**Kick-off: cordless pool floor cleaning robot**

Our customer is a consumer brand that sells pool accessories through DIY stores and online, and has its products made under contract. It wants an entry-level robot for owners of small private pools, who now vacuum by hand. Plan for 30,000 a year.

**What it must do**
- Clean flat pool floors of up to 50 m², down to 3 m deep, on one charge of 75 minutes, and turn back from the walls unattended.
- Hold back grit of 0.2 mm and larger, and carry 0.5 kg of wet debris. The owner should see from outside when it is full, and empty it without tools.
- Come out of the pool without anyone getting wet. It will be lifted while still full of water, so take 80 N at the lifting point.

**Limits**
- No more than 400 × 400 mm in plan and 210 mm high, lifting gear aside, to fit the brand's shelf and carton.
- No more than 3.6 kg with its battery, drained.
- Sealed to IP68. It lives in chlorinated or salted water and dries in the sun.

**What it must fit**
- The brand's battery range: 7.4 V nominal, with a rating of 27 W on the label.
- The brand's charger: 8.4 V, 1 A, current and voltage regulated, with a 5.5 × 2.1 mm plug.

**Cost**
The retail price leaves us 45 euros ex works, including the battery and excluding the charger. That is tight for an underwater product, and I expect it to settle arguments about how much goes into this machine.

Processes and suppliers are open. Please come back with a layout, the options you rejected, and a verdict on each point above.

**Design reasoning**

## What 27 W and 45 euros allow

The robot must suck, filter, travel and reverse on 27 W. At 7.4 V that is 3.6 A. The loads are small under water and larger at the poolside:

- Lifted full of water: 80 N on the cord's anchorage.
- Set down full: 40 N on each side wheel, or 40 N on one end wheel if it lands nose first.
- Hanging on edge, the water inside pushes the halves apart. I allow 55 N on the lowest latch.
- At 3 m the pool presses on the sealed housing with 0.3 bar.

| Choice | Option | At the brief's limits | Result |
|---|---|---|---|
| Travel | Two geared wheel motors beside the pump | A 2.3 N push at a friction of 0.5 needs 4.6 N on the tyres, against some 3.5 N of wet weight; two more motors and shaft seals | Out: ballast and cost |
| | Two fixed nozzles and a diverter | Needs an actuator through the sealed wall | Out: cost |
| | One nozzle that the water itself turns | No second motor | Chosen |
| Battery | Two 2.6 Ah cells | 2.6 × 7.4 / 27 = 43 min | Out |
| | Four cells, 2S2P, 5.2 Ah | 85 min | Chosen |
| Shaft | Magnetic coupling | Two magnet rotors to carry 0.055 N m through a wall | Out: cost |
| | Two lip seals | Friction and wear | Chosen |

## One stream that cleans and pushes

Water enters two 16 × 65 mm slots in the tray's floor. At 1.6 L/s it moves at 0.77 m/s there. Flaps close the slots when the pump stops, so the dirt stays in. The 180 µm mesh lies above the dirt, with some 400 cm² clear of its frame. The pump sits on the clean side, so only grit finer than the mesh reaches the 1 mm gap under its blades. Twelve elbows lead the water round the sealed unit to the impeller.

About 0.3 L/s leaks under the turning head. The other 1.3 L/s leaves a mouth of about 700 mm² at 1.86 m/s: 1.3 × 1.86 = 2.4 N. I count on 2.3 N.

That push acts 170 mm up and tries to tip the robot over its leading wheel: 2.3 × 170 = 390 N mm. The wet weight of some 3.5 N, 159 mm behind that wheel's contact, gives 560 N mm. Twelve steel plates, 0.45 kg in all, provide it. They weigh 4.4 N, so without them the robot would float.

## Motor against impeller

The impeller needs an estimated 0.05 N m at 3,000 rpm. A 555-size brushed motor is rated at 0.055 N m and stalls at 0.22, so it drives directly, on its own bearings. The margin is only 10 %, or 0.005 N m, and the friction of the two lip seals still comes out of it. That friction has to be measured; if it takes more, the impeller must be made smaller.

At rated torque the shaft takes 0.055 × 314 = 17 W. Of the remaining 10 W, some 9 heat the motor. An aluminium mount spreads this over more than 40 cm² of the lid, with pumped water outside. The 3 mm plastic wall alone costs about 9 × 0.003 / (0.2 × 0.004) = 34 K. I expect the can 45 K above the pool.

## Reversing without a second motor

The head runs on a 4 mm pin in a bush 11 mm long, and the impeller's swirl turns it. A pawl in the nozzle catches one of two lugs, 180° apart, which aim the jet ahead or astern.

The pump pauses by the clock. A steel pin of 5.4 g, 13 mm from the pawl's pivot and 55° off plumb at rest, lifts the arm with about 0.5 N mm, nearly 6 mm clear of the lugs. The pump restarts at a third of its speed for 2 s, which should turn the head past its lug before the arm drops. I estimate 3.5 N mm of swirl against 1.5 of friction. This is the function to prototype first.

## Running gear

The side wheels are 85 mm across, on plain wet bores. The 40 mm end wheels clear the floor by 1 mm when the robot is level. Their forks turn by hand to three positions, 15° apart, to bend the path. Without that, it would retrace one line.

## Keeping 3 m of water out

Battery, board and motor share one cup and lid. The 3 mm O-ring is squeezed to 2.3 mm, or 23 %. At 3 m the pool presses the joint shut with 0.03 × 10,000 mm² = 300 N. The mount's screws end in blind bosses.

All leads stay inside; those between lid and cup have loops that let the lid be lifted and unplugged. Power, signal and lamp use different headers. The board cuts charging off above 9 V, because other adapters share this plug. Two electrodes tell it whether there is water.

## Materials and processes at 30,000 a year

| Pieces | Material | Process, and what it asks |
|---|---|---|
| Tray | PC, clear | Moulded; two slides for the wheel wells |
| Manifold, collar, head, latches | PC, clear | Moulded; the manifold is open below, so one core forms all elbows; collar and head are ultrasonically welded |
| Cover | ABS | Moulded with four slides; heat-staked over the latch pins |
| Deck, cord panel, trim, hubs, caps, guide wheels, filter frame, keepers, clamp | ABS | Moulded; draft, thin ribs |
| Drive lid, cup | PC-ABS | Moulded |
| Impeller | PP-GF30 | Moulded over a sintered stainless boss |
| Forks, pawl, bush, bridge | Acetal | Moulded; most of them slide or spring |
| Motor mount | Aluminium A380 | Die-cast, 2° draft |
| Axles, guide pins, head pin | Stainless 316 | Cold-headed |
| Ballast | Steel S235, zinc-plated | Stamped from 4 mm; six layers of two |
| Tyres, blades; flaps | TPE; TPU | Moulded |
| Drain valves, socket cap | Silicone | Pressed |
| Retrieval ring | PP | Moulded, cored from below |
| Filter and drain meshes, pads | Nylon weave, foam | Die-cut |
| Control board | FR4 | Etched, parts placed and soldered |

Bought, among others: motor, seals, pack, switch, charging socket, connectors, O-rings, gaskets, screws, clips and latch pins.

## Assembly and emptying

1. Build the lid with seals, motor, mount and board; build the cup with switch, socket, ballast and pack. Plug in, and close with six screws.
2. Fit trim, panel and deck to the cover. Six screws from below clamp the drive unit, deck and manifold together. Pegs on the manifold, keys in its neck and one offset pair of deck screws allow only the two positions that aim the jet ahead or astern.
3. Add impeller, bridge and head from above.
4. Fit wheels, forks, flaps and blades to the tray, glue the meshes over its drain ports and snap in the valves. Lay in the filter, lower the cover, stake the latches' pins and tie on the cord with its ring.

The owner opens four latches, lifts off the cover with the drive unit, and takes out the filter.

## Verdicts

- **400 × 400 × 210 mm:** met; 358 mm over the end wheels, 354 mm over the side wheels, 185.4 mm high.
- **3.6 kg:** met, 3.2 kg.
- **7.4 V, charger and plug:** met; two cells in series give 2 × 3.7 = 7.4 V and are full at 2 × 4.2 = 8.4 V, and the socket is 5.5 × 2.1 mm.
- **27 W:** the motor's rating; the draw is to be tested with the impeller, whose torque is an estimate.
- **75 minutes:** 85 by nominal capacity; to be tested on aged cells. Below 75 / 85 = 88 % of that capacity they fall short, and cells of more than 2.6 Ah are needed.
- **50 m²:** to be tested. An expected 13 m/min for 75 minutes sweeps 975 m, 240 mm wide, or 234 m² with overlaps.
- **Turning back:** to be tested. There is no wall sensor, so the robot waits at a wall until the next pause.
- **0.2 mm grit:** met while the pump runs, by the 180 µm mesh. Still missed in part on lifting. The drain valves open below the dirt, so the same mesh covers their 6 mm ports inside the tray; its 0.18 mm openings hold grit of 0.2 mm. The trim's seam opposite the cord then hangs low and is closed, because a 2.4 mm vent there would let grit out. Of the three vents left for the air, two hang at half height and pass some grit until the water has sunk below them; whether the one beside the cord is enough for the air has to be tried. If it is, the other two must be closed; if not, they need the mesh too. How much grit stays in and how fast the tray drains are to be tested.
- **0.5 kg of debris:** to be tested with wet leaves and sand.
- **Seen when full, emptied without tools:** met by the clear tray and the latches.
- **Lifting at 80 N, without getting wet:** to be tested. The cord pulls outside the panel's two screws, which see about 70 N each. The ring floats with only 1 g to spare.
- **IP68 at 3 m:** to be tested. The lip seals and the motor's brushes limit life. Safety behind a worn seal is missed: water can reach the lithium cells, and their gas could burst the closed housing. Before release it needs a relief valve that opens outward and a leak sensor that stops pump and charging. For the valve, the gas of a venting cell and the pressure that the housing bears have to be worked out, and from them its bore; for the sensor, a place that water wets before the cells, and a lead that lets the lid be lifted. Both add cost and the valve one more opening to seal.
- **Chlorine, salt and sun:** to be tested, above all on ABS and acetal.
- **30,000 a year:** the processes suit it, but capacity isn't shown; cycle times, cavities and assembly hours are to be worked out.
- **45 euros:** not costed; parts, tools and labour must be priced before release. One motor, lip seals, undriven wheels and the water-turned head serve it.

The model still lacks the relief valve and the leak sensor.

design.py (build123d, millimetres) builds the pieces and their assembly, and ends with product, the parts list, where each made piece names the folder of its shop programs. Its other words: bodies: what moves as one, the first standing still; joins: how the copies of a body hold; joints: a tree, each at 0 in the pose drawn; after: joints that move first; holds_by: the pair that keeps a setting, or hand, or load; stops: copies that meet at the end of a range; followers: pushed along until they touch; rolls: how it runs on the floor; cables: drawn only; order: each copy with the way it comes from, and how far; show: about six seconds of the product at work; comes_out: pulls right out; along: threaded on before the wire is fixed; beside: lies by the product; limbs: a latch, tab or flap that bends as part of its piece; yearly: how many are made in a year; spec: the ratings, loads, sizes and flows of such a product; turn: leaves its place by turning; drives: what moves each axis; tools: tool points with their payload. Part 1 of 3:

FILE: design.py
"""Cordless jet-driven pool floor cleaner. x is the way it runs, y the side wheels' axis, z the pump's axis."""

import functools
from math import acos, cos, degrees, hypot, radians, sin, sqrt, tan

from build123d import *


# ---------------------------------------------------------------- sizes
WALL = 3
DRAFT = 1
RIB_DRAFT = 0.6
DIE_DRAFT = 2
BIG_PILOT, BIG_CLEAR = 3.1, 4.3  # for 3.9 mm tapping screws
SMALL_PILOT, SMALL_CLEAR = 2.3, 3.3  # for 2.9 mm tapping screws

# Cover, deck, panel and trim
BODY_R = 175
RIM_Z = 69
SKIRT_Z = 79.3
HOLLOW = (159, 82.3, 12)  # radius, height and rounding, from the skirt up
SHOULDER = (156.7, 104.3)
BROW = (143, 116.6)
CREST = (126, 120.3, 150)
DECK_R, DECK_Z = 111, 121.5
DECK_BORE_R, DECK_PINCH = 71.3, 0.15
DECK_SCREW_R, DECK_SCREWS = 103, 6
DECK_KEY_ANGLE = 5  # one opposed pair of the screws stands back by this, so that the deck fits only with its pegs' holes clocked to the wheels
SEAT_Z = 108  # underside of the deck's and panel's bosses
SEAT_FLOOR, SEAT_BOSS_D = 2.5, 6
TRIM_R = (143.6, 149.4)
TRIM_DEPTH = 2.2
TRIM_ARCS, TRIM_SPAN = 4, 89
VENT_WIDTH, VENT_ANGLES = 2.4, (-45, 45, 135)  # these seams of the trim are open, and let the air out from under the shoulder; the one opposite the cord hangs low on lifting, and is closed to hold the grit
TRIM_TABS = (-36, -12, 12, 36)
TRIM_HOOK_Z, TRIM_BARB = 99, 1.4
PANEL_ANGLE, PANEL_SPAN, PANEL_R = 45, 38, 140
PANEL_THICK = 2.5
PANEL_SCREW_R, PANEL_SCREW_ANGLES = 127, (-9, 9)
LUG_R, LUG_Z, LUG_LENGTH, LUG_BORE = 136, 120.6, 18, 3
SEAL_RIB_R, SEAL_RIB_HALF = 141.5, 1
ARCH_R = 47.3
HOOD_R = 54.8

# Latches
LATCH_ANGLES = (-45, 45, 135, 225)
LATCH_WIDTH = 28
NOTCH_WIDTH, NOTCH_R = 29, 168
SILL_R, SILL_THICK = 171, 1.5  # closes the notch on the tray's wall
LATCH_PIN = (172.3, 75)
LATCH_PIN_D, LATCH_PIN_LENGTH = 2, 35
PIN_BOSS, STAKE_LIP = 40, (1.1, 1.2)  # width of the cover's block that holds a pin; width and height of the lips that are staked over the pin
NOTCH_RELIEF = (173.2, 16.3, 72.4)  # floor, half width and top of the nicks beside a notch
KNUCKLE_R = 4.2
LATCH_FOOT_Z = 25
CATCH_Z = 57.5
POCKET_R = 162
SHOULDER_REACH = 3.2  # of the latch's cheeks under the catch, from the pin; 10 degrees, so friction locks them
CATCH_BEAD, CATCH_BEAD_R = 1, 164.9
HOOK_THICK, HOOK_WIDTH, HOOK_BEND, HOOK_ROOT = 1.3, 14, 4, 0.8
LATCH_PLATE, LATCH_CHEEK = 2.3, 2.5
GUARD_Y, GUARD_PROUD = (15.2, 17.4), 2  # the tray's ribs on both sides of a latch
LATCH_SWING, LATCH_OPEN = 180, -60

# Manifold and collar
ELBOWS, ELBOW_R, ELBOW_WIDTH = 12, 85.5, 28.4
ELBOW_BEND = (57.5, 106, 44.3)  # centre and outer radius of an elbow's back
FLANGE_R = 19
PORT_R, PORT_D = 86.5, 21
CLEAR_WALL = 2.3
NECK_R = 62
POSTS, POST_R, POST_D = 6, 66, 7.6
PEG_R, PEG_D, PEG_LENGTH = 100, 4, 2.5  # two pegs clock the manifold on the deck
PEG_PLAY, PEG_FLOAT = 0.3, 0.5  # the second peg floats in a slot that opens into its port
NECK_KEY = 2  # width of the two keys that clock the collar in the neck
COLLAR_R, COLLAR_FOOT, COLLAR_Z, COLLAR_TOP = 67, 150, 153, 155.5
DIRECTOR = (0.7, 0.4)  # width and height of the ridge that melts in an ultrasonic weld
EYE_R = 16
LABYRINTH_R, LABYRINTH_GAP = 37, 0.9
STOP_WIDTH, STOP_Z = 2.4, 166
BRIDGE_R, BRIDGE_Z, BRIDGE_THICK = 27.5, 170, 2.5
BRIDGE_POST_R, BRIDGE_POST_D, BRIDGE_POST_ANGLES = 24.2, 6, (0, 120, 240)
PIVOT_Z, INSERT_LENGTH = 171.3, 5.7  # where the head's pin stands on its insert

# Head and pawl
HEAD_ANGLE = 208
HEAD_R, HEAD_ROUND = 59, 16
HEAD_Z, HEAD_SEAM_Z, HEAD_TOP, CROWN_Z = 157.5, 159.5, 183, 185
HEAD_BEAD, HEAD_BEAD_Z = 0.7, 162.5
CROWN_R, CROWN_RING_R = 13.5, 27.5
NOZZLE_END, NOZZLE_HALF, NOZZLE_ROUND, NOZZLE_BLEND = 86, 19.5, 4, 30
NOZZLE_RIBS = (63, 73, 83.5)
SLEEVE_X, SLEEVE_Z, SLEEVE_STEP = 61, 177, 0.4
ROOT_RIB_X, ROOT_RIB_Z, ROOT_RIB_PROUD = 52, 173, 1.2
VANE_ANGLES, VANE_R = (-110, 110), 49.5
BUSH_Z, BUSH_R, BUSH_SLEEVE_D = 178.7, 12, 7
HEAD_PIN_D, HEAD_PIN_PLAY = 4, 0.2  # over 11 mm of bush the head tips 1 degree: 1.2 of its 2 mm over the collar, 0.35 of the labyrinth's gap
PAWL_PIVOT = (60, 173)
PAWL_SWING, PAWL_ARM, PAWL_ARM_WIDTH, PAWL_WIDTH = 22, 30, 4, 21
PAWL_VANE, PAWL_VANE_WIDTH, PAWL_LEAN = 13, 10, 55  # from the pivot to the weight, and its lean from plumb at rest
WEIGHT_D, WEIGHT_LENGTH, WEIGHT_PRESS = 6, 24, 0.08
PAWL_UPPER_STOP, PAWL_LOWER_STOP = 14, 11  # from the pivot

# Pump and sealed drive unit
IMPELLER_R, IMPELLER_BLADES = 20.3, 6
IMPELLER_Z, IMPELLER_NUT_Z, IMPELLER_TOP = 155.5, 161, 167
IMPELLER_INLET, IMPELLER_OUTLET, IMPELLER_GAP = (11.5, 26), (19.3, 29), 1  # radius and angle to the tangent of the impeller's blades; their gap to the collar
BOSS_D, BOSS_FLATS, BOSS_FLANGE = 5.6, 9, 1.7  # the impeller's steel boss, with a hexagon round its middle
SHAFT_D, SHAFT_END_D, SHAFT_FLAT, SHAFT_PLAY = 3.17, 2.5, 0.95, 0.05
SHAFT_THREAD = (IMPELLER_NUT_Z - 1, IMPELLER_NUT_Z + 3.6)
MOTOR_Z, MOTOR_D, MOTOR_LENGTH, MOTOR_HOLES = 136.5, 35.8, 57, 25  # RS-555
MOTOR_BOSS_D, MOTOR_BOSS = 13, 4.5
MOUNT_THICK, MOUNT_Z, MOUNT_SCREW_R = 2.5, 127, 26
SPREADER_R, SPREADER_FLAT, FILLER_THICK = (17.3, 48), 34.5, 1  # the mount's flange under the lid
GATE_FLAT = 47.6  # where the casting's gate is trimmed off
LID_APEX, LID_SHOULDER = (17, 145), (55, 138.5)
SEAL_D, SEAL_HEIGHT, SEAL_Z, SEAL_PRESS = 9.5, 3.2, 142, 0.25
JOINT_Z, GROOVE_Z = 108, 103
ORING_R, ORING_D, ORING_SQUEEZED = 56.5, 3, 2.3  # O-ring 110 x 3
CUP_R, CUP_Z = 53, 25
CUP_FLOOR = CUP_Z + WALL
CUP_FLANGE_R, LID_FLANGE_R = 72, 75.5
SWITCH_AT, SWITCH_D = (0, 36), 16
SOCKET_AT, SOCKET_WELL_D, SOCKET_Z = (0, -36), 14, 32
SOCKET_D, SOCKET_GLAND = 8, (10.5, 0.78)  # for its O-ring 8 x 1
PACK = (69, 37.5, 37.5)  # 2S2P 18650
PAD, PAD_SQUEEZED = (50, 24, 4), 2.7
PACK_Z = CUP_FLOOR + PAD_SQUEEZED
BALLAST_THICK, BALLAST_LAYERS = 4, 6
BALLAST_POST = (23, 32)
CLAMP_Z = CUP_FLOOR + BALLAST_THICK * BALLAST_LAYERS
CLAMP_WALL = 2.2
CLAMP_TOP = PACK_Z + PACK[2] + PAD_SQUEEZED + CLAMP_WALL
BOARD_Z, BOARD_THICK = 115.6, 1.6  # its upper, bare face; the parts hang below
BOARD_R, BOARD_BORE_R, BOARD_FLAT, BOARD_SCREW_R = 48, 20.5, 36, 42
SOCKET_R = 36
POWER_SOCKETS = {"pack": -28, "motor": 0, "switch": 28}  # JST VH, angles on the board
SIGNAL_SOCKETS = {"charge": 204, "water": 156}  # JST XH
LAMP_SOCKET = 180  # JST PH, so that no other lead can be plugged onto the 5 V rail
VH_PITCH, XH_PITCH, PH_PITCH, VH_HOLE = 3.96, 2.5, 2, 1.7
DESICCANT_X, PACK_LEADS = -28, (29, -5.5)
ELECTRODES = [(-7, 41), (7, 41)]
ELECTRODE_D, ELECTRODE_LENGTH, ELECTRODE_BOSS = 4, 12, (135.5, 142)
ELECTRODE_GLAND = (6.6, 0.78)  # for its O-ring 4 x 1
TAG_THICK, TAG_REACH, TAG_LENGTH = 0.5, 6.5, 9

# Tray and filter
TRAY_Z, TRAY_FOOT_R, TRAY_R = 24, 170.5, 172.5
LEDGE_Z, TONGUE_Z = 66.5, 73
BAND_Z, BAND_STEP = 31.5, 0.6
TUBE_R = 56
FILTER_Z, FILTER_BASE, FILTER_TOP, FILTER_R = 89.5, 93, 100, 146
FILTER_SPOKES, SPOKE_THICK, FILTER_RING_R = 24, 2, 103  # they bear the shut-off suction of a blinded mesh, 0.15 bar, at 12 MPa
FILTER_RESTS = (8, 188, *LATCH_ANGLES)  # with the wheel wells these ribs of the tray carry the filter's rim
GASKET, GASKET_SQUEEZED = 5, 3.4  # square sponge strip; 22 to 42 % over a stack that is 0.5 off
HUB_GASKET_R = 56.7
MESH_R, MESH_Z, MESH_THICK = (60.5, 142.5), 91, 0.5
WELL_R, WELL_Y = 44.3, 142
RECESS = [(124, 39), (180, 56)]
RECESS_Z = 45.5
INLET_X, INLET_Y, INLET_SIZE = 84, -47.5, (16, 65)
INLET_Z = 48
FLAP_PIVOT = (70.5, 50)
FLAP_SWING, FLAP_THICK, FLAP_CRADLE, KEEPER_SCREW = 70, 2, 36.6, 44
KEEPER_X, KEEPER_Z, KEEPER_THICK = 68.4, 52.4, 2.5
BLADE_X, BLADE_Y, BLADE_LENGTH = (68, 98), -52, 136
BLADE_FOOT_Z, BLADE_THICK = 3.5, 1.8
BLADE_SLITS, BLADE_PITCH, BLADE_SLIT, BLADE_SLIT_Z = 9, 14, 5, 18.5
CHANNEL_WIDTH, CHANNEL_DEPTH = 3, 6
BARB_PLACES, BARB_SLOT = (-58, 58), (2.4, 6)  # along a blade
VALVE_AT, VALVE_D = (138, 62), 26
VALVE_STEM_D, VALVE_PORTS, VALVE_PORT_R, VALVE_PORT_D = 4, 6, 8, 6
DRAIN_MESH = (6, 27, MESH_THICK)  # bore, which clears the valve's barb, outside and thickness; it lies over the ports inside the tray

# Wheels
WHEEL_R, WHEEL_Y, WHEEL_WIDTH = 42.5, 177, 32
HUB_FACE_R, HUB_DRUM_R, HUB_RING_R = 32.3, 35, 37
HUB_RIBS = 8
TREAD_NOTCHES, NOTCH_DEPTH = 32, 1.4
CAP_R, CAP_WELL = 15.7, 7
CAP_HOOKS, CAP_FLOOR, CAP_BARB, CAP_SLOT_SPAN = 4, 2.5, 0.6, 24
AXLE_D, AXLE_SEAT, AXLE_COLLAR, AXLE_END = 6, 23, 1.5, 4.2  # depths from the wheel's face
AXLE_GRIP, AXLE_PRESS = 11, 0.04  # knurled
STEER_X, TRAIL, STEER_STEP = 142, 17, 15
GUIDE_R, GUIDE_Z, GUIDE_WIDTH = 20, 21, 11  # it rocks on the side wheels; the jet presses the leading guide wheel down
GUIDE_PIN_D, GUIDE_PIN_LENGTH, GUIDE_BOSS_Y = 4, 21.5, 11.5
GUIDE_SPOKES, GUIDE_TURN = 4, 65
FORK_GAP, FORK_HALF, FORK_Z = 6.2, 10.7, 42.3
STEM_D, STEM_Z, STEM_FLOAT = 10.5, 62, 0.3
STEM_WASHER = (4.3, 15, 1.2)
LIMIT_PIN = (18, 16)
LUG_THICK, LUG_BEND = 2, 6
CROWN_BACK, FORK_STOP_Y = 8, 6.5

# Retrieval ring
RING_AT, RING_ANGLE = (175, 143), 188
RING_R, RING_SECTION, RING_EYE_AT, RING_EYE_R, RING_EYE_WALL = 37.3, 8, 25.5, 7, 5
RING_GROOVE, RING_EYE_GROOVE, RING_GROOVE_DEPTH = 2.4, 1.3, 5  # core out the ring and its eye from below
CORD_D, KNOT_ANGLE = 2, 70


# ---------------------------------------------------------------- modelling helpers
def lean(height, angle=DRAFT):
    """What a face of that height loses to its draft."""
    return abs(height) * tan(radians(angle))


def polar(radius, angle):
    return radius * cos(radians(angle)), radius * sin(radians(angle))


def circle_of(radius, count, first=0):
    return [polar(radius, first + 360 * k / count) for k in range(count)]


def outline(corners, plane=Plane.XZ):
    """A closed sketch through corners; a third number rounds that corner."""
    points = [c[:2] for c in corners]
    if sum(a[0] * b[1] - b[0] * a[1] for a, b in zip(points, points[1:] + points[:1])) < 0:
        points.reverse()
    with BuildSketch(plane) as sketch:
        Polygon(*points, align=None)
        for corner in corners:
            if len(corner) == 3:
                fillet(sketch.vertices().sort_by_distance(corner[:2])[0], corner[2])
    return sketch.sketch


def turned(corners, span=360):
    """A section (radius, height) revolved about z; a part of a turn lies evenly about +x."""
    with BuildPart() as solid:
        revolve(outline(corners, Plane.XZ.rotated((0, 0, -span / 2 if span < 360 else 0))), Axis.Z, span)
    return solid.part


def post(diameter, root, tip, angle=RIB_DRAFT):
    """A drafted boss or core pin along z, with that diameter at its tip."""
    return turned([(0, root), (diameter / 2 + lean(tip - root, angle), root), (diameter / 2, tip), (0, tip)])


def pilot(diameter, mouth, floor):
    """The drafted hole for a tapping screw, with that diameter half way down."""
    return post(diameter - lean(floor - mouth, RIB_DRAFT), mouth, floor)


def rib(x0, x1, y0, y1, root, tip, angle=RIB_DRAFT):
    """A drafted block along z, with those sizes at its tip."""
    with BuildPart() as solid:
        for height, more in ((root, lean(tip - root, angle)), (tip, 0)):
            with BuildSketch(Plane.XY.offset(height)):
                with Locations(((x0 + x1) / 2, (y0 + y1) / 2)):
                    Rectangle(abs(x1 - x0) + 2 * more, abs(y1 - y0) + 2 * more)
        loft(ruled=True)
    return solid.part


def block(x0, x1, y0, y1, z0, z1):
    with BuildPart() as solid:
        with Locations(((x0 + x1) / 2, (y0 + y1) / 2, (z0 + z1) / 2)):
            Box(abs(x1 - x0), abs(y1 - y0), abs(z1 - z0))
    return solid.part


def across(corners, y0, y1):
    """A section (x, z) extruded from y0 to y1."""
    with BuildPart() as solid:
        extrude(outline(corners, Plane.XZ.offset(-y0)), y1 - y0, dir=(0, 1, 0))
    return solid.part


def rod(diameter, x, z, y0, y1):
    """A cylinder along y."""
    with BuildPart() as solid:
        with Locations((x, (y0 + y1) / 2, z)):
            Cylinder(diameter / 2, abs(y1 - y0), rotation=(90, 0, 0))
    return solid.part


def at(points, shape):
    return [Pos(*point) * shape for point in points]


def around(angles, *shapes):
    return [Rot(Z=angle) * shape for angle in angles for shape in shapes]


def even(count, first=0):
    return [first + 360 * k / count for k in range(count)]


def cut(shapes):
    add(shapes, mode=Mode.SUBTRACT)


BOTH_ENDS = (0, 180)


# ---------------------------------------------------------------- cover
def slope_z(radius):
    """Height of the cover's sloping shoulder."""
    return BROW[1] + (radius - BROW[0]) * (SHOULDER[1] - BROW[1]) / (SHOULDER[0] - BROW[0])


def dome(drop=0):
    """The cover's top line, from the deck to the brow."""
    return [(DECK_R - 3, DECK_Z + 0.2 - drop), (CREST[0], CREST[1] - drop, CREST[2]), (BROW[0], BROW[1] - drop)]


def hood(inset):
    """The hood over a side wheel, a shallow cone about the wheel's axis."""
    cone = turned([(0, 150), (HOOD_R - inset + 1.2, 150), (HOOD_R - inset - 0.8, 192), (0, 192)])
    return Pos(0, 0, WHEEL_R) * Rot(X=90) * Rot(Z=-90) * cone


def panel_slab(upper, lower, margin):
    """The cord panel's sector, between two depths under the cover's top."""
    span = PANEL_SPAN + 2 * degrees(margin / PANEL_SCREW_R)
    with BuildPart() as solid:
        add(turned(dome(upper) + dome(lower)[::-1], span))
        add(turned([(DECK_R + 0.4 - margin, 100), (PANEL_R + margin, 100), (PANEL_R + margin, 130), (DECK_R + 0.4 - margin, 130)]), mode=Mode.INTERSECT)
    return solid.part


def trim_band(margin, span, above):
    """The trim's section in its groove."""
    inner, outer = TRIM_R[0] + margin, TRIM_R[1] - margin
    return turned([(inner, slope_z(inner) - TRIM_DEPTH), (outer, slope_z(outer) - TRIM_DEPTH), (outer, slope_z(outer) + above), (inner, slope_z(inner) + above)], span)


DECK_SEATS = [polar(DECK_SCREW_R, angle - (DECK_KEY_ANGLE if angle in BOTH_ENDS else 0)) for angle in even(DECK_SCREWS)]
PANEL_SEATS = [polar(PANEL_SCREW_R, PANEL_ANGLE + angle) for angle in PANEL_SCREW_ANGLES]
TAB_ANGLES = [arc + tab for arc in even(TRIM_ARCS) for tab in TRIM_TABS]
LEDGE_TOP = DECK_Z - WALL
SEAL_RIB_Z = FILTER_BASE + GASKET_SQUEEZED
PEG_PLACES = circle_of(PEG_R, 2, 180 / ELBOWS)
SEAT_HALF = LATCH_PIN_LENGTH / 2 + 0.2


@functools.cache
def cover_skin():
    with BuildPart() as skin:
        add(turned([(0, RIM_Z), (186, RIM_Z), (186, SKIRT_Z - 2), HOLLOW, (*SHOULDER, 1), (*BROW, 1), dome()[1], dome()[0], (0, DECK_Z + 0.2)]))
        hoods = around(BOTH_ENDS, hood(0))
        add(hoods)
        blend = [e for e in skin.edges() if e.geom_type == GeomType.BSPLINE and e.center().Z > SKIRT_Z - 2 and hypot(e.center().X, e.center().Y) < 185]
        fillet(blend, 5)
        add(turned([(0, RIM_Z), (BODY_R + 0.1, RIM_Z), (BODY_R - 0.7, 130), (0, 130)]), mode=Mode.INTERSECT)
    return skin.part


def cover_room():
    inner, outer = TRIM_R
    under = TRIM_DEPTH + 3.2
    with BuildPart() as room:
        add(turned([(0, 60), (BODY_R - 2.8, 60), (BODY_R - 3.1, SKIRT_Z - 2.4, 1), (HOLLOW[0] - 2.8, HOLLOW[1] - 2.6, HOLLOW[2] + WALL), (SHOULDER[0] - 2.9, SHOULDER[1] - 1.3), (outer + 2.4, slope_z(outer) - under), (outer, slope_z(outer) - under),
                    (SEAL_RIB_R + 1.2, slope_z(inner) - under + 0.8), (SEAL_RIB_R + SEAL_RIB_HALF, SEAL_RIB_Z), (SEAL_RIB_R - SEAL_RIB_HALF, SEAL_RIB_Z), (SEAL_RIB_R - 1.25, 114.2),
                    (CREST[0], CREST[1] - WALL), (DECK_R + 4, LEDGE_TOP - 0.4), (DECK_R + 2.5, LEDGE_TOP - WALL), (DECK_SCREW_R - 1.4, LEDGE_TOP - WALL), (DECK_SCREW_R - 1.5, 130), (0, 130)]))
        add([h & turned([(0, 60), (BODY_R - 2.9, 60), (BODY_R - 3.5, 110), (0, 110)]) for h in around(BOTH_ENDS, hood(WALL))])
        cut(around(LATCH_ANGLES, rib(NOTCH_R - 2.5, 180, -PIN_BOSS / 2, PIN_BOSS / 2, 84, RIM_Z)))
        cut(around(TAB_ANGLES, rib(outer + 0.1, outer + 2, -5.5, 5.5, 107, TRIM_HOOK_Z)))
        cut(Rot(Z=PANEL_ANGLE) * panel_slab(1, PANEL_THICK + 2.6, 0.9))
        cut(at(DECK_SEATS + PANEL_SEATS, post(12, LEDGE_TOP + 0.3, SEAT_Z - SEAT_FLOOR)))
    return room.part


def pin_seat():
    x, z = LATCH_PIN
    return rod(LATCH_PIN_D, x, z, -SEAT_HALF, SEAT_HALF)


def notch_relief():
    floor, half, top = NOTCH_RELIEF
    return rib(floor, 180, -half, half, RIM_Z - 1, top, 2)


def latch_notch():
    with BuildPart() as notch:
        add(rib(NOTCH_R, 185, -NOTCH_WIDTH / 2, NOTCH_WIDTH / 2, 90, RIM_Z - 1))
        cut(block(NOTCH_R - 1, SILL_R, -NOTCH_WIDTH, NOTCH_WIDTH, RIM_Z - 2, RIM_Z + SILL_THICK))
    return notch.part


def make_cover():
    with BuildPart() as cover:
        add(cover_skin())
        cut(cover_room())
        # seats for the deck and the panel
        cut(post(2 * DECK_R + 0.5, 130, LEDGE_TOP))
        cut(Rot(Z=PANEL_ANGLE) * panel_slab(-2, PANEL_THICK, 0.4) + Rot(Z=PANEL_ANGLE) * turned([(DECK_R - 1, LEDGE_TOP + 0.5), (DECK_R + 1, LEDGE_TOP + 0.5), (DECK_R + 1, 125), (DECK_R - 1, 125)], PANEL_SPAN))
        cut(at(DECK_SEATS + PANEL_SEATS, post(SEAT_BOSS_D + 0.5, 125, SEAT_Z) + post(SMALL_CLEAR, SEAT_Z + 1, 100)))
        # grooves for the trim, with the slots for its tabs
        cut(around(even(TRIM_ARCS), trim_band(0, TRIM_SPAN + 0.3, 2)))
        cut(around(TAB_ANGLES, rib(TRIM_R[1] - 3, TRIM_R[1] + 0.02, -4.4, 4.4, 113, 102)))
        cut(around(VENT_ANGLES, rib(TRIM_R[0] + 0.4, TRIM_R[1] - 0.4, -VENT_WIDTH / 2, VENT_WIDTH / 2, 120, 102)))
        # wheel arches and latch notches
        cut([rod(2 * ARCH_R, 0, WHEEL_R, side * 160, side * 190) for side in (-1, 1)])
        cut(around(LATCH_ANGLES, latch_notch(), pin_seat()))
        cut(around(LATCH_ANGLES, notch_relief() - block(0, 190, -NOTCH_WIDTH / 2, NOTCH_WIDTH / 2, 0, 90)))
    return cover.part


def make_cover_blank():
    """The cover as moulded. Each latch's pin is laid into two slots from outside; a hot tool then melts the lips beside each slot down over it, and they fuse to a closed eye.
    Each eye bears over 100 N; shutting the latch pulls the pin outward with 10."""
    x, z = LATCH_PIN
    half, (width, height) = LATCH_PIN_D / 2, STAKE_LIP
    skirt = sqrt(BODY_R**2 - SEAT_HALF**2)
    lips = [block(x + half, skirt + height, side * (NOTCH_WIDTH / 2 + 0.1), side * SEAT_HALF, z - half - width, z + half + width) for side in (-1, 1)]
    with BuildPart() as blank:
        add(make_cover())
        add(around(LATCH_ANGLES, *lips))
        cut(around(LATCH_ANGLES, block(x, BODY_R + 5, -SEAT_HALF, SEAT_HALF, z - half, z + half)))
    return blank.part


def seat_boss(root):
    """A screw boss under the deck or the panel."""
    return post(SEAT_BOSS_D, root, SEAT_Z) - pilot(SMALL_PILOT, SEAT_Z - 1, root - 1)


def make_deck():
    with BuildPart() as deck:
        add(turned([(DECK_BORE_R, LEDGE_TOP), (DECK_R - 0.2, LEDGE_TOP), (DECK_R - 0.25, DECK_Z, 0.4), (DECK_BORE_R + 0.05, DECK_Z)]))
        with PolarLocations(PORT_R, ELBOWS, 180 / ELBOWS):
            Cylinder(PORT_D / 2, 2 * DECK_Z + 2, mode=Mode.SUBTRACT)
        add(at(DECK_SEATS, seat_boss(LEDGE_TOP + 1)))
        cut(Pos(*PEG_PLACES[0]) * post(PEG_D + PEG_PLAY, DECK_Z + 1, LEDGE_TOP - 1))
        with BuildSketch(Plane.XY.offset(DECK_Z)):
            with Locations(Rot(Z=180 + 180 / ELBOWS)):
                SlotCenterPoint((PEG_R - PEG_D, 0), (PEG_R + PEG_FLOAT, 0), PEG_D + PEG_PLAY)
        extrude(amount=-WALL, taper=RIB_DRAFT, mode=Mode.SUBTRACT)
    return deck.part


def cord_hole():
    return Pos(LUG_R, 0, LUG_Z) * Rot(X=-90) * post(LUG_BORE, 80, -LUG_LENGTH / 2 - 1)


def make_panel():
    with BuildPart() as panel:
        add(panel_slab(0, PANEL_THICK, 0))
        add(at([polar(PANEL_SCREW_R, angle) for angle in PANEL_SCREW_ANGLES], seat_boss(119)))
        with BuildPart() as lug:
            add(rib(LUG_R - 3, LUG_R + 3, -LUG_LENGTH / 2, LUG_LENGTH / 2, 116.8, LUG_Z + 3.2, 2))
            fillet(lug.faces().sort_by(Axis.Z)[-1].edges().sort_by(SortBy.LENGTH)[-2:], 2.4)
        cut(cord_hole())
    return panel.part


def make_trim():
    edge = TRIM_R[1] - 0.2
    with BuildPart() as trim:
        add(trim_band(0.2, TRIM_SPAN, 0))
        section = [(edge - 1.4, 110.5), (edge + 0.05, 109.3), (edge + 0.15, TRIM_HOOK_Z - 0.05), (edge + TRIM_BARB, TRIM_HOOK_Z - 0.05), (edge + TRIM_BARB, TRIM_HOOK_Z - 0.6), (edge - 0.3, TRIM_HOOK_Z - 3), (edge - 1.1, TRIM_HOOK_Z - 3)]
        add(around(TRIM_TABS, across(section, -5, 5) & rib(140, 155, -3.9, 3.9, 112, TRIM_HOOK_Z - 4)))
    return trim.part


HOOK_TOP = CATCH_Z - CATCH_BEAD - 0.05 - LATCH_PIN[1]
HOOK_TIP = POCKET_R + 0.3 - LATCH_PIN[0]
HOOK_HINGE = KNUCKLE_R - LATCH_PLATE - HOOK_ROOT


SIDEWAYS = Rot(Y=90)


def hook_slice(section):
    """A section (x, z) as wide as the latch's hook."""
    return across(section, -HOOK_WIDTH, HOOK_WIDTH) & SIDEWAYS * rib(0, 40, -HOOK_WIDTH / 2, HOOK_WIDTH / 2, 2 * KNUCKLE_R, HOOK_TIP - 1)


def hook_window():
    # the slot in the latch's face through which the hook's bead is moulded
    catch, past = CATCH_Z - LATCH_PIN[1], KNUCKLE_R + 1
    return hook_slice([(HOOK_TIP + 2, HOOK_TOP), (past, HOOK_TOP - 0.13), (past, catch + 1.8), (HOOK_TIP + 1.1, catch + 0.07)])


def make_latch():
    """Built about its pin: x points outward and y along the pin. The tray hangs on the solid shoulders of its two cheeks; the hook between them is only a detent."""
    half, face, inside = LATCH_WIDTH / 2, KNUCKLE_R, KNUCKLE_R - LATCH_PLATE
    foot, catch = LATCH_FOOT_Z - LATCH_PIN[1], CATCH_Z - LATCH_PIN[1]
    waist, cross = catch - 5, catch - 16
    back, under = POCKET_R + 0.05 - LATCH_PIN[0], HOOK_TOP - HOOK_THICK
    shoulder = [(-SHOULDER_REACH - 1.6, waist + 0.8), (-SHOULDER_REACH - 1.2, catch - 0.8), (-SHOULDER_REACH, catch - 0.06), (1, catch - 0.01, 0.6)]
    with BuildPart() as latch:
        add(rod(2 * KNUCKLE_R, 0, 0, -half, half))
        add(across([(-0.2, 0.1 - KNUCKLE_R), (-0.2, 0), (face, 0), (face, foot, 1.5), (1, foot), (-2.5, foot + 3), (-2.5, waist - 8), (back, waist - 3), (back, waist), *shoulder, (1, -KNUCKLE_R - 1.2)], -half, half))
        cut(SIDEWAYS * rib(-1.8, -waist - 0.2, -half + LATCH_CHEEK, half - LATCH_CHEEK, back - 1, inside, DRAFT))
        cut(SIDEWAYS * rib(-waist + 1.6, -foot + 1, -half + LATCH_CHEEK, half - LATCH_CHEEK, back - 1, inside, DRAFT))
        # ribs on the finger tab
        add([SIDEWAYS * rib(-z - 0.7, -z + 0.7, -half + 1, half - 1, face - 1, face + 0.6, 5) for z in (catch - 2.2, cross)])
        add(SIDEWAYS * rib(-catch + 2.2, -foot - 2, -0.7, 0.7, face - 1, face + 0.6, 5))
        # the springy hook, whose bead snaps 0.5 past the tray's at 1.1 % strain
        add(hook_slice([(inside + 0.5, HOOK_TOP + 0.2), (HOOK_TIP + 2.2, HOOK_TOP + 0.2), (HOOK_TIP + 1.5, catch - 0.05), (HOOK_TIP + 0.8, catch - 0.05), (HOOK_TIP, HOOK_TOP - 0.3), (HOOK_TIP, under + 0.1),
                        (inside + 0.05, under - 0.1, HOOK_ROOT), (inside + 0.05, under - 1.5), (inside + 0.5, under - 1.5)]))
        cut(hook_window())
        cut(rod(LATCH_PIN_D + 0.25, 0, 0, -half - 1, half + 1))
    return latch.part


# ---------------------------------------------------------------- manifold and collar
ELBOW_ANGLES = even(ELBOWS, 180 / ELBOWS)
POST_PLACES = circle_of(POST_R, POSTS)
NECK_BORE_R = NECK_R - CLEAR_WALL


def elbow(inset):
    """One elbow along +x: a round-backed tunnel with drafted flanks."""
    x, z, back = ELBOW_BEND
    half = ELBOW_WIDTH / 2 - inset
    spine = back - ELBOW_WIDTH / 2
    flank = lean(spine, 2.5)
    edge = polar(half, 87.5)
    with BuildPart() as solid:
        with BuildSketch(Plane.XY.offset(z)):
            with BuildLine():
                ThreePointArc((x - spine - edge[0], edge[1]), (x - spine - half, 0), (x - spine - edge[0], -edge[1]))
                Polyline((x - spine - edge[0], -edge[1]), (x, -edge[1] - flank), (x, edge[1] + flank), (x - spine - edge[0], edge[1]))
            make_face()
        revolve(axis=Axis((x, 0, z), (0, 1, 0)))
        add(block(52, 110, -20, 20, DECK_Z - inset, 160), mode=Mode.INTERSECT)
    return solid.part


def manifold_room(inset):
    """The water's room under the manifold."""
    foot = DECK_Z - inset
    with BuildPart() as room:
        add(turned([(0, foot), (81.5 - 0.3 * inset, foot), (NECK_R - inset + 0.3, 138.5 - 0.45 * inset), (NECK_R - inset - 0.02, COLLAR_Z + inset), (0, COLLAR_Z + inset)]))
        add(around(ELBOW_ANGLES, elbow(inset)))
    return room.part


def make_manifold():
    with BuildPart() as manifold:
        add(turned([(0, DECK_Z), (80.5, DECK_Z), (80.45, DECK_Z + 1.4), (NECK_R + 0.3, 138.5), (NECK_R, COLLAR_Z), (0, COLLAR_Z)]))
        add(around(ELBOW_ANGLES, elbow(0)))
        flange = turned([(0, DECK_Z), (FLANGE_R, DECK_Z), (FLANGE_R - 0.05, DECK_Z + 1.8, 0.5), (ELBOW_WIDTH / 2 - 2, DECK_Z + 5), (0, DECK_Z + 5)])
        add(at(circle_of(ELBOW_R, ELBOWS, 180 / ELBOWS), flange))
        cut(manifold_room(CLEAR_WALL))
        add(at(POST_PLACES, turned([(0, DECK_Z), (POST_D / 2, DECK_Z), (POST_D / 2 + 0.15, 134), (POST_D / 2 - 0.1, COLLAR_Z), (0, COLLAR_Z)])))
        add(around(even(POSTS), rib(NECK_R - 1, POST_R - 2, -1.5, 1.5, 137.5, COLLAR_Z)))
        cut(at(POST_PLACES, pilot(BIG_PILOT, DECK_Z - 1, DECK_Z + 15) + post(3.6, COLLAR_Z + 1, DECK_Z + 17.5)))
        # pegs and keys fit in two ways only, and both aim the collar's lugs along the wheels
        add(at(PEG_PLACES, turned([(0, DECK_Z + 1), (PEG_D / 2, DECK_Z + 1), (PEG_D / 2 - 0.04, DECK_Z - PEG_LENGTH + 0.5), (PEG_D / 2 - 0.5, DECK_Z - PEG_LENGTH), (0, DECK_Z - PEG_LENGTH)])))
        add(around(BOTH_ENDS, rib(NECK_BORE_R - 2, NECK_BORE_R + 1, -NECK_KEY / 2, NECK_KEY / 2, COLLAR_Z, COLLAR_FOOT - 1)))
    return manifold.part


def stop_angle():
    """Where a lug stands when the tip of the pawl's arm lies against it with the nozzle along x."""
    return degrees((PAWL_ARM_WIDTH + STOP_WIDTH + 0.4) / 2 / (PAWL_PIVOT[0] - PAWL_ARM * cos(radians(PAWL_SWING))))


def collar_director():
    middle, (width, height) = NECK_R - CLEAR_WALL / 2, DIRECTOR
    return turned([(middle - width / 2, COLLAR_Z), (middle, COLLAR_Z - height), (middle + width / 2, COLLAR_Z)])


def make_collar():
    bore, wall_top = NECK_BORE_R - 0.2, HEAD_SEAM_Z + 0.3
    with BuildPart() as collar:
        add(turned([(EYE_R, COLLAR_TOP), (EYE_R + 0.05, COLLAR_Z, 1.6), (bore - 1.8, COLLAR_Z), (bore - 1.7, COLLAR_Z - 2.5), (bore - 0.5, COLLAR_Z - 2.5), (bore, COLLAR_Z - 1.8), (bore + 0.05, COLLAR_Z),
                    (COLLAR_R - 2.3, COLLAR_Z), (COLLAR_R - 2.2, COLLAR_FOOT), (COLLAR_R, COLLAR_FOOT), (COLLAR_R - 0.12, COLLAR_TOP, 0.8),
                    (LABYRINTH_R, COLLAR_TOP), (LABYRINTH_R - 0.08, wall_top), (LABYRINTH_R - 1.7, wall_top), (LABYRINTH_R - 1.8, COLLAR_TOP)]))
        cut(around(even(POSTS), rib(NECK_R + 1, 72, -POST_D / 2 - 0.5, POST_D / 2 + 0.5, COLLAR_FOOT - 1, COLLAR_Z)))
        cut(around(BOTH_ENDS, rib(bore - 3, bore + 0.3, -NECK_KEY / 2 - 0.2, NECK_KEY / 2 + 0.2, COLLAR_FOOT - 1, COLLAR_Z, 3)))
        add(at(POST_PLACES, post(POST_D - 0.3, COLLAR_Z, COLLAR_TOP)))
        bridge_posts = [polar(BRIDGE_POST_R, angle) for angle in BRIDGE_POST_ANGLES]
        add(at(bridge_posts, post(BRIDGE_POST_D, COLLAR_TOP - 1, BRIDGE_Z)))
        cut(at(bridge_posts, pilot(SMALL_PILOT, BRIDGE_Z + 1, COLLAR_TOP + 1)))
        add([Rot(Z=end + stop_angle()) * rib(PAWL_PIVOT[0] - PAWL_ARM, LABYRINTH_R - 0.5, -STOP_WIDTH / 2, STOP_WIDTH / 2, COLLAR_TOP - 1, STOP_Z) for end in BOTH_ENDS])
        add(collar_director())
    return collar.part


def make_bridge():
    """A ring under it centres it between the collar's three posts."""
    top, foot = BRIDGE_Z + BRIDGE_THICK, PIVOT_Z - INSERT_LENGTH
    spigot = BRIDGE_POST_R - BRIDGE_POST_D / 2 - 0.06
    with BuildPart() as bridge:
        add(turned([(2, foot), (4.2, foot), (4.3, BRIDGE_Z, 1), (spigot - 1.6, BRIDGE_Z), (spigot - 1.55, BRIDGE_Z - 1.4), (spigot - 0.4, BRIDGE_Z - 1.4), (spigot - 0.02, BRIDGE_Z - 1), (spigot, BRIDGE_Z),
                    (BRIDGE_R, BRIDGE_Z), (BRIDGE_R - 0.05, top, 0.6), (5.2, top), (4.4, PIVOT_Z), (2, PIVOT_Z)]))
        cut(at([polar(BRIDGE_POST_R, angle) for angle in BRIDGE_POST_ANGLES], post(SMALL_CLEAR, top + 1, BRIDGE_Z - 2)))
    return bridge.part


def blade_arc():
    """The centre line of an impeller's blade: the one arc that has its inlet and outlet angles. It leans back from a turn to the left."""
    (inner, first), (outer, last) = IMPELLER_INLET, IMPELLER_OUTLET
    bend = (outer**2 - inner**2) / (2 * (outer * cos(radians(last)) - inner * cos(radians(first))))
    centre = sqrt(inner**2 + bend**2 - 2 * inner * bend * cos(radians(first)))
    return Edge.make_three_point_arc(*(polar(r, degrees(acos((r**2 + centre**2 - bend**2) / (2 * r * centre)))) for r in (inner, (inner + outer) / 2, outer)))


BOSS_FLANGE_Z = (IMPELLER_Z + IMPELLER_NUT_Z - BOSS_FLANGE) / 2


def boss_bore():
    with BuildPart() as bore:
        add(post(SHAFT_END_D + SHAFT_PLAY, IMPELLER_Z - 10, IMPELLER_NUT_Z + 10, 0))
        cut(block(SHAFT_FLAT + SHAFT_PLAY / 2, 3, -3, 3, IMPELLER_Z - 11, IMPELLER_NUT_Z + 11))
    return bore.part


def boss_blank():
    with BuildPart() as blank:
        add(post(BOSS_D, IMPELLER_Z, IMPELLER_NUT_Z, 0))
        with BuildSketch(Plane.XY.offset(BOSS_FLANGE_Z)) as flange:
            RegularPolygon(BOSS_FLATS / 2, 6, major_radius=False)
            fillet(flange.vertices(), 1)
        extrude(amount=BOSS_FLANGE)
    return blank.part


def make_boss():
    """The nut clamps it, steel on steel, against the shaft's shoulder; its flat drives the impeller."""
    with BuildPart() as boss:
        add(boss_blank())
        cut(boss_bore())
    return boss.part


def make_impeller():
    """At 3000 rpm it moves 1.6 L/s with 0.05 N m: 0.3 leak through the labyrinth, and 1.3 make the jet of 2.3 N."""
    nose, seat, under = IMPELLER_Z + 0.3, IMPELLER_NUT_Z - 0.3, IMPELLER_TOP - 2
    with BuildPart() as impeller:
        add(turned([(0, nose), (6.3, nose, 2), (6.9, seat - 1), (12.2, under), (IMPELLER_R, under), (IMPELLER_R - 0.04, IMPELLER_TOP), (11.4, IMPELLER_TOP), (5.1, seat), (0, seat)]))
        # backward-curved blades
        with BuildPart(mode=Mode.PRIVATE) as blade:
            with BuildSketch(Plane.XY.offset(under + 0.5)):
                SlotArc(blade_arc(), 1.6)
            extrude(amount=COLLAR_TOP + IMPELLER_GAP - under - 0.5, taper=DRAFT)
        add(around(even(IMPELLER_BLADES), blade.part))
        cut(boss_blank())
    return impeller.part


# ---------------------------------------------------------------- head, with its nozzle along +x
def head_plan(height, round_inset, nozzle_inset, end=NOZZLE_END):
    half = NOZZLE_HALF - nozzle_inset
    radius = HEAD_R - round_inset
    with BuildSketch(Plane.XY.offset(height)) as plan:
        Circle(radius)
        Polygon((20, -half - lean(NOZZLE_END - 20, 4)), (end, -half + lean(end - NOZZLE_END, 4)), (end, half - lean(end - NOZZLE_END, 4)), (20, half + lean(NOZZLE_END - 20, 4)), align=None)
        fillet([v for v in plan.vertices() if 20 < v.X < radius and abs(v.Y) > 1], NOZZLE_BLEND + nozzle_inset)
    return plan.sketch


@functools.cache
def head_body(inset):
    """The head's outside, or with an inset the room in it, which is open at the nozzle and below."""
    foot, top = HEAD_SEAM_Z - inset, HEAD_TOP - inset
    big, small = HEAD_ROUND - inset, NOZZLE_ROUND - inset / 2
    start = top - big
    rows = [(foot + (start - foot) * k / 3, 0) for k in range(3)] + [(start + big * sin(radians(a)), a) for a in (0, 15, 30, 45, 58, 70, 80, 90)]
    plans = []
    for height, angle in rows:
        taper = inset + lean(height - HEAD_SEAM_Z, 2) * (1 if height > HEAD_SEAM_Z else -1)
        share = 1 - cos(radians(angle))
        plans.append(head_plan(height, taper + big * share, taper + small * share**2, NOZZLE_END + inset))
    with BuildPart() as solid:
        loft(plans)
    return solid.part


def head_band(proud, top):
    """What stands that far out from the head's wall, from its seam up to top."""
    inset = lean(top - HEAD_SEAM_Z, 2) - proud
    with BuildPart() as band:
        loft([head_plan(HEAD_SEAM_Z, -proud, -proud), head_plan(top, inset, inset)], ruled=True)
    return band.part


def nozzle_mouth():
    """What lies beyond the nozzle's drafted end."""
    return across([(NOZZLE_END, HEAD_Z), (NOZZLE_END + 5, HEAD_Z), (NOZZLE_END + 5, CROWN_Z), (NOZZLE_END - 0.6, CROWN_Z)], -30, 30)


CRADLE_Y = PAWL_WIDTH / 2 + 0.3
CRADLE_TOP = PAWL_PIVOT[1] + 1.5

def make_head_shell():
    x, z = PAWL_PIVOT
    roof = HEAD_TOP - CLEAR_WALL
    with BuildPart() as shell:
        add(head_body(0))
        # the bead round its foot, the nozzle's sleeve and the ribs at its root
        add(head_band(HEAD_BEAD, HEAD_BEAD_Z))
        add(head_band(SLEEVE_STEP, SLEEVE_Z) & rib(SLEEVE_X, NOZZLE_END + 5, -40, 40, HEAD_Z, CROWN_Z))
        add(head_band(ROOT_RIB_PROUD, ROOT_RIB_Z) & rib(ROOT_RIB_X - 0.6, ROOT_RIB_X + 0.6, -50, 50, HEAD_Z, CROWN_Z))
        cut(head_body(CLEAR_WALL))
        cut(nozzle_mouth())
        add(turned([(0, HEAD_TOP - 1), (CROWN_R, HEAD_TOP - 1), (CROWN_R - 0.1, CROWN_Z, 0.8), (0, CROWN_Z)]))
        add(turned([(CROWN_RING_R - 1.6, HEAD_TOP - 1), (CROWN_RING_R, HEAD_TOP - 1), (CROWN_RING_R - 0.1, HEAD_TOP + 1, 0.5), (CROWN_RING_R - 1.5, HEAD_TOP + 1, 0.5)]))
        add([rib(place - 0.7, place + 0.7, -NOZZLE_HALF + 4, NOZZLE_HALF - 4, HEAD_TOP - 1, HEAD_TOP + 0.8) for place in NOZZLE_RIBS])
        cut(post(10, CROWN_Z + 1, HEAD_TOP - 0.4) + post(BUSH_SLEEVE_D - 0.1, HEAD_TOP, roof - 1, 0))
        # vanes that take the water's swirl
        vane = across([(45, HEAD_SEAM_Z), (HEAD_R - 1.2, HEAD_SEAM_Z), (HEAD_R - 1.8, HEAD_TOP - 1.2, HEAD_ROUND - 1.2), (40, HEAD_TOP - 1.2)], -2, 2)
        add(around(VANE_ANGLES, rib(VANE_R, HEAD_R, -0.7, 0.7, HEAD_TOP, HEAD_SEAM_Z + 2.5) & vane))
        # keepers over the pawl's pins, and its upper stop
        add([rib(x - 3, x + 3, side * CRADLE_Y, side * (CRADLE_Y + 1.8), roof + 1, CRADLE_TOP + 0.1) for side in (-1, 1)])
        add(rib(x - PAWL_UPPER_STOP, x - PAWL_UPPER_STOP + 1.8, -2.5, 2.5, roof + 1, z + 1.25))
    return shell.part


def head_director():
    middle, (width, height) = (CLEAR_WALL - HEAD_BEAD) / 2, DIRECTOR
    with BuildPart() as ridge:
        for side, end, mode in ((-1, NOZZLE_END - 0.5, Mode.ADD), (1, NOZZLE_END + 1, Mode.SUBTRACT)):
            foot, tip = middle + side * width / 2, middle + side * 0.05
            loft([head_plan(HEAD_SEAM_Z, foot, foot, end), head_plan(HEAD_SEAM_Z + height, tip, tip, end)], ruled=True, mode=mode)
    return ridge.part


def make_head_floor():
    x, z = PAWL_PIVOT
    with BuildPart() as floor:
        extrude(head_plan(HEAD_Z, -HEAD_BEAD, -HEAD_BEAD), HEAD_SEAM_Z - HEAD_Z)
        cut(post(2 * (LABYRINTH_R + LABYRINTH_GAP), HEAD_Z - 1, HEAD_SEAM_Z + 1))
        add(head_director())
        lip = HEAD_R - CLEAR_WALL - 0.1
        add(Rot(Z=180) * turned([(lip - 1.3, HEAD_SEAM_Z - 1), (lip, HEAD_SEAM_Z - 1), (lip - 0.1, HEAD_SEAM_Z + 1.6), (lip - 1.2, HEAD_SEAM_Z + 1.6)], 270))
        add([rib(x - 3.5, x + 3.5, side * CRADLE_Y, side * (CRADLE_Y + 2.4), HEAD_SEAM_Z - 1, CRADLE_TOP) for side in (-1, 1)])
        cut(across([(x - 1.45, z - 1.4, 1.4), (x + 1.45, z - 1.4, 1.4), (x + 1.5, z + 3), (x - 1.5, z + 3)], -20, 20))
        # the pawl's lower stop
        add(rib(x - PAWL_LOWER_STOP, x - PAWL_LOWER_STOP + 1.8, -2.5, 2.5, HEAD_SEAM_Z - 1, z - PAWL_LOWER_STOP * tan(radians(PAWL_SWING)) - 1.25 / cos(radians(PAWL_SWING))))
    return floor.part


WEIGHT_PLACE = Rot(Y=-PAWL_LEAN) * Pos(0, WEIGHT_LENGTH / 2, -PAWL_VANE) * Rot(X=90)


def make_pawl():
    """Built about its pivot: the arm points to -x, and the weight hangs in the jet as a pendulum, with 0.55 N mm under water. A third of the flow gives it half of that at most,
    so the arm stays up, 5 mm over the collar's lugs, while the soft start's swirl turns the head off its lug. From 55 % of the flow the arm is low enough to catch the other lug."""
    half = PAWL_WIDTH / 2
    with BuildPart() as pawl:
        for side in (-1, 1):
            end = side * PAWL_VANE_WIDTH / 2
            vane = [post(3.2, 0, side * half), rib(-1.1, 1.1, -PAWL_VANE, 0, 0, end), Pos(0, -PAWL_VANE) * post(WEIGHT_D + 3.2, 0, end)]
            add([Rot(X=90) * Rot(Z=PAWL_LEAN) * shape for shape in vane])
        add(rod(2.5, 0, 0, -half - 3, half + 3))
        add(block(-PAWL_ARM, 0, -PAWL_ARM_WIDTH / 2, PAWL_ARM_WIDTH / 2, -1.25, 1.25))
        cut(WEIGHT_PLACE * make_dowel(WEIGHT_D - WEIGHT_PRESS, WEIGHT_LENGTH))
    return pawl.part


def make_bush():
    """Its sleeve reaches down into the bridge, so that the pin alone holds the head level."""
    roof, top, foot = HEAD_TOP - CLEAR_WALL, HEAD_TOP - 0.4, PIVOT_Z + 0.1
    bore, sleeve = (HEAD_PIN_D + HEAD_PIN_PLAY) / 2, BUSH_SLEEVE_D / 2
    with BuildPart() as bush:
        add(turned([(bore, foot), (sleeve, foot), (sleeve + 0.3, BUSH_Z, 1), (BUSH_R, BUSH_Z), (BUSH_R - 0.04, roof), (sleeve, roof), (sleeve, top - 0.3), (sleeve - 0.3, top), (bore + 0.3, top), (bore, top - 0.3)]))
    return bush.part


HEAD_PIN_Z = HEAD_TOP + 0.6  # underside of its head
HEAD_PIN_LENGTH, HEAD_PIN_THREAD = HEAD_PIN_Z - PIVOT_Z, 5.5
HEAD_PIN_HEAD = [(3.75, 0), (3.75, 1.3), (3.2, 1.8), (0, 1.8)]
HEAD_PIN_SLOT = (0.8, 0.9)  # width, floor
HEAD_PIN_RELIEF = (2.3, 1.1)  # diameter and length behind its M3 thread


def make_head_pin():
    shoulder, tip = -HEAD_PIN_LENGTH, -HEAD_PIN_LENGTH - HEAD_PIN_THREAD
    neck, relief = HEAD_PIN_RELIEF
    with BuildPart() as pin:
        add(turned([(0, tip), (1.2, tip), (1.5, tip + 0.3), (1.5, shoulder - relief), (neck / 2, shoulder - relief), (neck / 2, shoulder), (HEAD_PIN_D / 2, shoulder), (HEAD_PIN_D / 2, 0), *HEAD_PIN_HEAD]))
        cut(block(-5, 5, -HEAD_PIN_SLOT[0] / 2, HEAD_PIN_SLOT[0] / 2, HEAD_PIN_SLOT[1], 3))
    return pin.part


# ---------------------------------------------------------------- sealed drive unit
LID_SCREWS = circle_of(POST_R, POSTS, 180 / POSTS)
MOUNT_SCREWS = circle_of(MOUNT_SCREW_R, 4, 45)
BOARD_SCREWS = circle_of(BOARD_SCREW_R, 4, 45)
BALLAST_POSTS = [(sx * BALLAST_POST[0], sy * BALLAST_POST[1]) for sx in (-1, 1) for sy in (-1, 1)]
LID_FLANGE_Z = LEDGE_TOP - WALL
POST_SEAT_Z = DECK_Z - 2.7


def lid_shoulder(inset):
    return LID_SHOULDER[0] - 0.5 * inset, LID_SHOULDER[1] - 0.9 * inset


def under_lid(radius, drop=0):
    """A point that far below the inside of the lid's shallow cone."""
    (x0, z0), (x1, z1) = (LID_APEX[0], LID_APEX[1] - WALL), lid_shoulder(WALL)
    return radius, z0 + (radius - x0) * (z1 - z0) / (x1 - x0) - drop


def lid_dome(inset, foot):
    """The lid's blue cone, filled down to foot."""
    return turned([(0, foot), (71 - inset + lean(DECK_Z - foot), foot), (71 - inset, DECK_Z - 0.4 * inset), (*lid_shoulder(inset), 12 - inset), (LID_APEX[0], LID_APEX[1] - inset), (0, LID_APEX[1] - inset)])


def make_lid():
    tongue = GROOVE_Z + ORING_SQUEEZED
    nose = SEAL_Z + 2 * SEAL_HEIGHT
    inside = lid_dome(1.5, 100)
    with BuildPart() as lid:
        add(lid_dome(0, LID_FLANGE_Z))
        add(turned([(0, LID_FLANGE_Z), (LID_FLANGE_R, LID_FLANGE_Z), (LID_FLANGE_R - 0.05, LEDGE_TOP), (0, LEDGE_TOP)]))
        add(turned([(0, 143), (7.7, 143), (7.4, nose + 2, 1.2), (0, nose + 2)]))
        cut(lid_dome(WALL, 100))
        # the tongue that presses the O-ring, and the bosses
        add(turned([(ORING_R - 1.3, tongue), (ORING_R + 1.3, tongue), (ORING_R + 1.6, 140), (ORING_R - 1.6, 140)]) & inside)
        bosses = at(LID_SCREWS, post(7.6, 130, JOINT_Z)) + at(MOUNT_SCREWS, post(6.4, 145, MOUNT_Z)) + at(BOARD_SCREWS, post(6.4, 145, BOARD_Z))
        bosses += around(even(POSTS), rib(ORING_R + 1, 72, -6.4, 6.4, 140, POST_SEAT_Z)) + at(ELECTRODES, post(10, 145, ELECTRODE_BOSS[0]))
        add([boss & inside for boss in bosses])
        add(at(ELECTRODES, post(10, 139, ELECTRODE_BOSS[1])))
        cut(at(LID_SCREWS, pilot(BIG_PILOT, JOINT_Z - 1, JOINT_Z + 14.5)))
        cut(at(MOUNT_SCREWS, pilot(SMALL_PILOT, MOUNT_Z - 1, MOUNT_Z + 12.5)) + at(BOARD_SCREWS, pilot(SMALL_PILOT, BOARD_Z - 1, BOARD_Z + 20)))
        # seats for the manifold's posts; they stand back, so that the screws pinch the deck first
        cut(around(even(POSTS), rib(ORING_R + 1.3, 80, -4.3, 4.3, 140, DECK_Z - DECK_PINCH)) + at(POST_PLACES, post(BIG_CLEAR, DECK_Z + 1, LID_FLANGE_Z - 1)))
        cut(at(POST_PLACES, post(8.2, LID_FLANGE_Z - 1, POST_SEAT_Z)))
        # one pin forms the seals' seat and the pilot that centres the motor's boss on them
        seat, centring, mouth = (SEAL_D - SEAL_PRESS) / 2, MOTOR_BOSS_D / 2 + 0.06, MOTOR_Z + MOUNT_THICK + 0.3
        add(turned([(0, mouth), (centring + 1.6, mouth), (centring + 1.7, SEAL_Z + 1), (0, SEAL_Z + 1)]))
        cut(turned([(0, mouth), (centring + 0.4, mouth), (centring, mouth + 0.4), (centring, SEAL_Z - 0.5), (seat + 0.6, SEAL_Z - 0.5), (seat, SEAL_Z + 0.3), (seat, nose), (2, nose), (2, nose + 3), (0, nose + 3)]))
        # each electrode's hole, with the seat of the O-ring under its head
        face = ELECTRODE_BOSS[1]
        cut(at(ELECTRODES, post(ELECTRODE_GLAND[0], face + 1, face - ELECTRODE_GLAND[1]) + post(ELECTRODE_D + 0.15, ELECTRODE_BOSS[0] - 1, face)))
    return lid.part


def make_cup():
    inner, outer = ORING_R - 2, ORING_R + 2
    under = GROOVE_Z - WALL
    with BuildPart() as cup:
        add(turned([(0, CUP_Z), (CUP_R, CUP_Z, 3.5), (CUP_R + lean(under - CUP_Z), under), (outer + 2.5, under), (outer + 2.6, JOINT_Z - WALL), (CUP_FLANGE_R - 0.05, JOINT_Z - WALL), (CUP_FLANGE_R, JOINT_Z),
                    (outer + 0.5, JOINT_Z), (outer + 0.08, JOINT_Z - 0.5), (outer, GROOVE_Z), (inner, GROOVE_Z), (inner - 0.08, JOINT_Z - 0.5), (inner - 0.5, JOINT_Z),
                    (CUP_R - WALL + lean(JOINT_Z - CUP_FLOOR), JOINT_Z), (CUP_R - WALL, CUP_FLOOR, 0.6), (0, CUP_FLOOR)]))
        cut(at(LID_SCREWS, post(BIG_CLEAR, JOINT_Z - WALL - 1, JOINT_Z + 1)))
        cut(around(even(POSTS), rib(POST_R - 4.3, 80, -4.3, 4.3, under, JOINT_Z + 1)))
        add(at(BALLAST_POSTS, post(7, CUP_FLOOR - 1, CLAMP_Z - 0.8)))
        cut(at(BALLAST_POSTS, pilot(BIG_PILOT, CLAMP_Z, CUP_FLOOR + 1)))
        # the switch's hole and the charging socket's well, each with its O-ring's seat
        cut(Pos(*SWITCH_AT) * turned([(0, CUP_Z - 1), (SWITCH_D / 2 + 1.95, CUP_Z - 1), (SWITCH_D / 2 + 1.9, CUP_Z + 1.15), (SWITCH_D / 2 + 0.1, CUP_Z + 1.15), (SWITCH_D / 2 + 0.1, CUP_FLOOR + 1), (0, CUP_FLOOR + 1)]))
        add(Pos(*SOCKET_AT) * post(SOCKET_WELL_D + 5, CUP_FLOOR - 1, SOCKET_Z + 2.5))
        cut(Pos(*SOCKET_AT) * (post(SOCKET_WELL_D, CUP_Z - 1, SOCKET_Z) + post(SOCKET_GLAND[0], SOCKET_Z - 1, SOCKET_Z + SOCKET_GLAND[1]) + post(SOCKET_D + 0.2, SOCKET_Z - 1, SOCKET_Z + 3)))
    return cup.part


def make_socket_cap():
    """A hollow plug with a pull tab; its rim lies on z = 0."""
    r = SOCKET_WELL_D / 2 + 0.5
    with BuildPart() as cap:
        with BuildSketch(Plane.XY.offset(-1.5)):
            Circle(r + 1.5)
            with Locations((0, r + 1)):
                RectangleRounded(8, 11, 2.5)
        extrude(amount=1.5)
        add(turned([(r - 2.6, -0.5), (r, -0.5), (r, 3.4), (r - 0.7, 4.2), (r - 2.5, 4.2)]))
    return cap.part


def spreader_gaps(grow=0):
    """Where the mount's flange gives way to the lid's bosses and to the electrodes."""
    slot = rib(MOUNT_SCREW_R - 4.2 - grow, 60, -4.4 - grow, 4.4 + grow, 145, MOUNT_Z, DIE_DRAFT)
    return [*around(even(4, 45), slot), rib(-33, 33, SPREADER_FLAT - grow, 60, 145, MOUNT_Z + 3, DIE_DRAFT)]


def make_mount():
    """Carries the motor's 9 W of heat from its face and collar, laid in paste, to 40 cm2 of the lid, over which all the pumped water runs: the can stays some 45 K over the pool."""
    top, bore, under = MOTOR_Z + MOUNT_THICK, MOTOR_D / 2 + 0.1, MOUNT_Z - MOUNT_THICK
    (inner, outer), drop = SPREADER_R, FILLER_THICK + MOUNT_THICK
    with BuildPart() as mount:
        add(turned([(0, top), (inner - 1.2, top, 0.8), under_lid(inner, FILLER_THICK), under_lid(outer - 0.15, FILLER_THICK), under_lid(outer, drop), (*under_lid(bore + 2.9, drop), 1.5),
                    (bore + 2.5, under), (bore + lean(MOTOR_Z - under, DIE_DRAFT), under), (bore, MOTOR_Z, 0.8), (0, MOTOR_Z)]))
        add(around(even(4, 45), rib(bore + 1.5, MOUNT_SCREW_R + 4, -3.7, 3.7, MOTOR_Z + 1.5, under, DIE_DRAFT)))
        cut([*spreader_gaps(), rib(GATE_FLAT, 60, -20, 20, under_lid(outer, FILLER_THICK)[1] + 1, under_lid(outer, drop)[1], DIE_DRAFT)])
        cut(post(MOTOR_BOSS_D + 0.6, top + 1, MOTOR_Z - 1, DIE_DRAFT))
        cut(at([(side * MOTOR_HOLES / 2, 0) for side in (-1, 1)], post(3.3, top + 1, MOTOR_Z - 1, DIE_DRAFT)))
        cut(at(MOUNT_SCREWS, post(SMALL_CLEAR, under - 1, MOUNT_Z + 1, DIE_DRAFT)))
    return mount.part
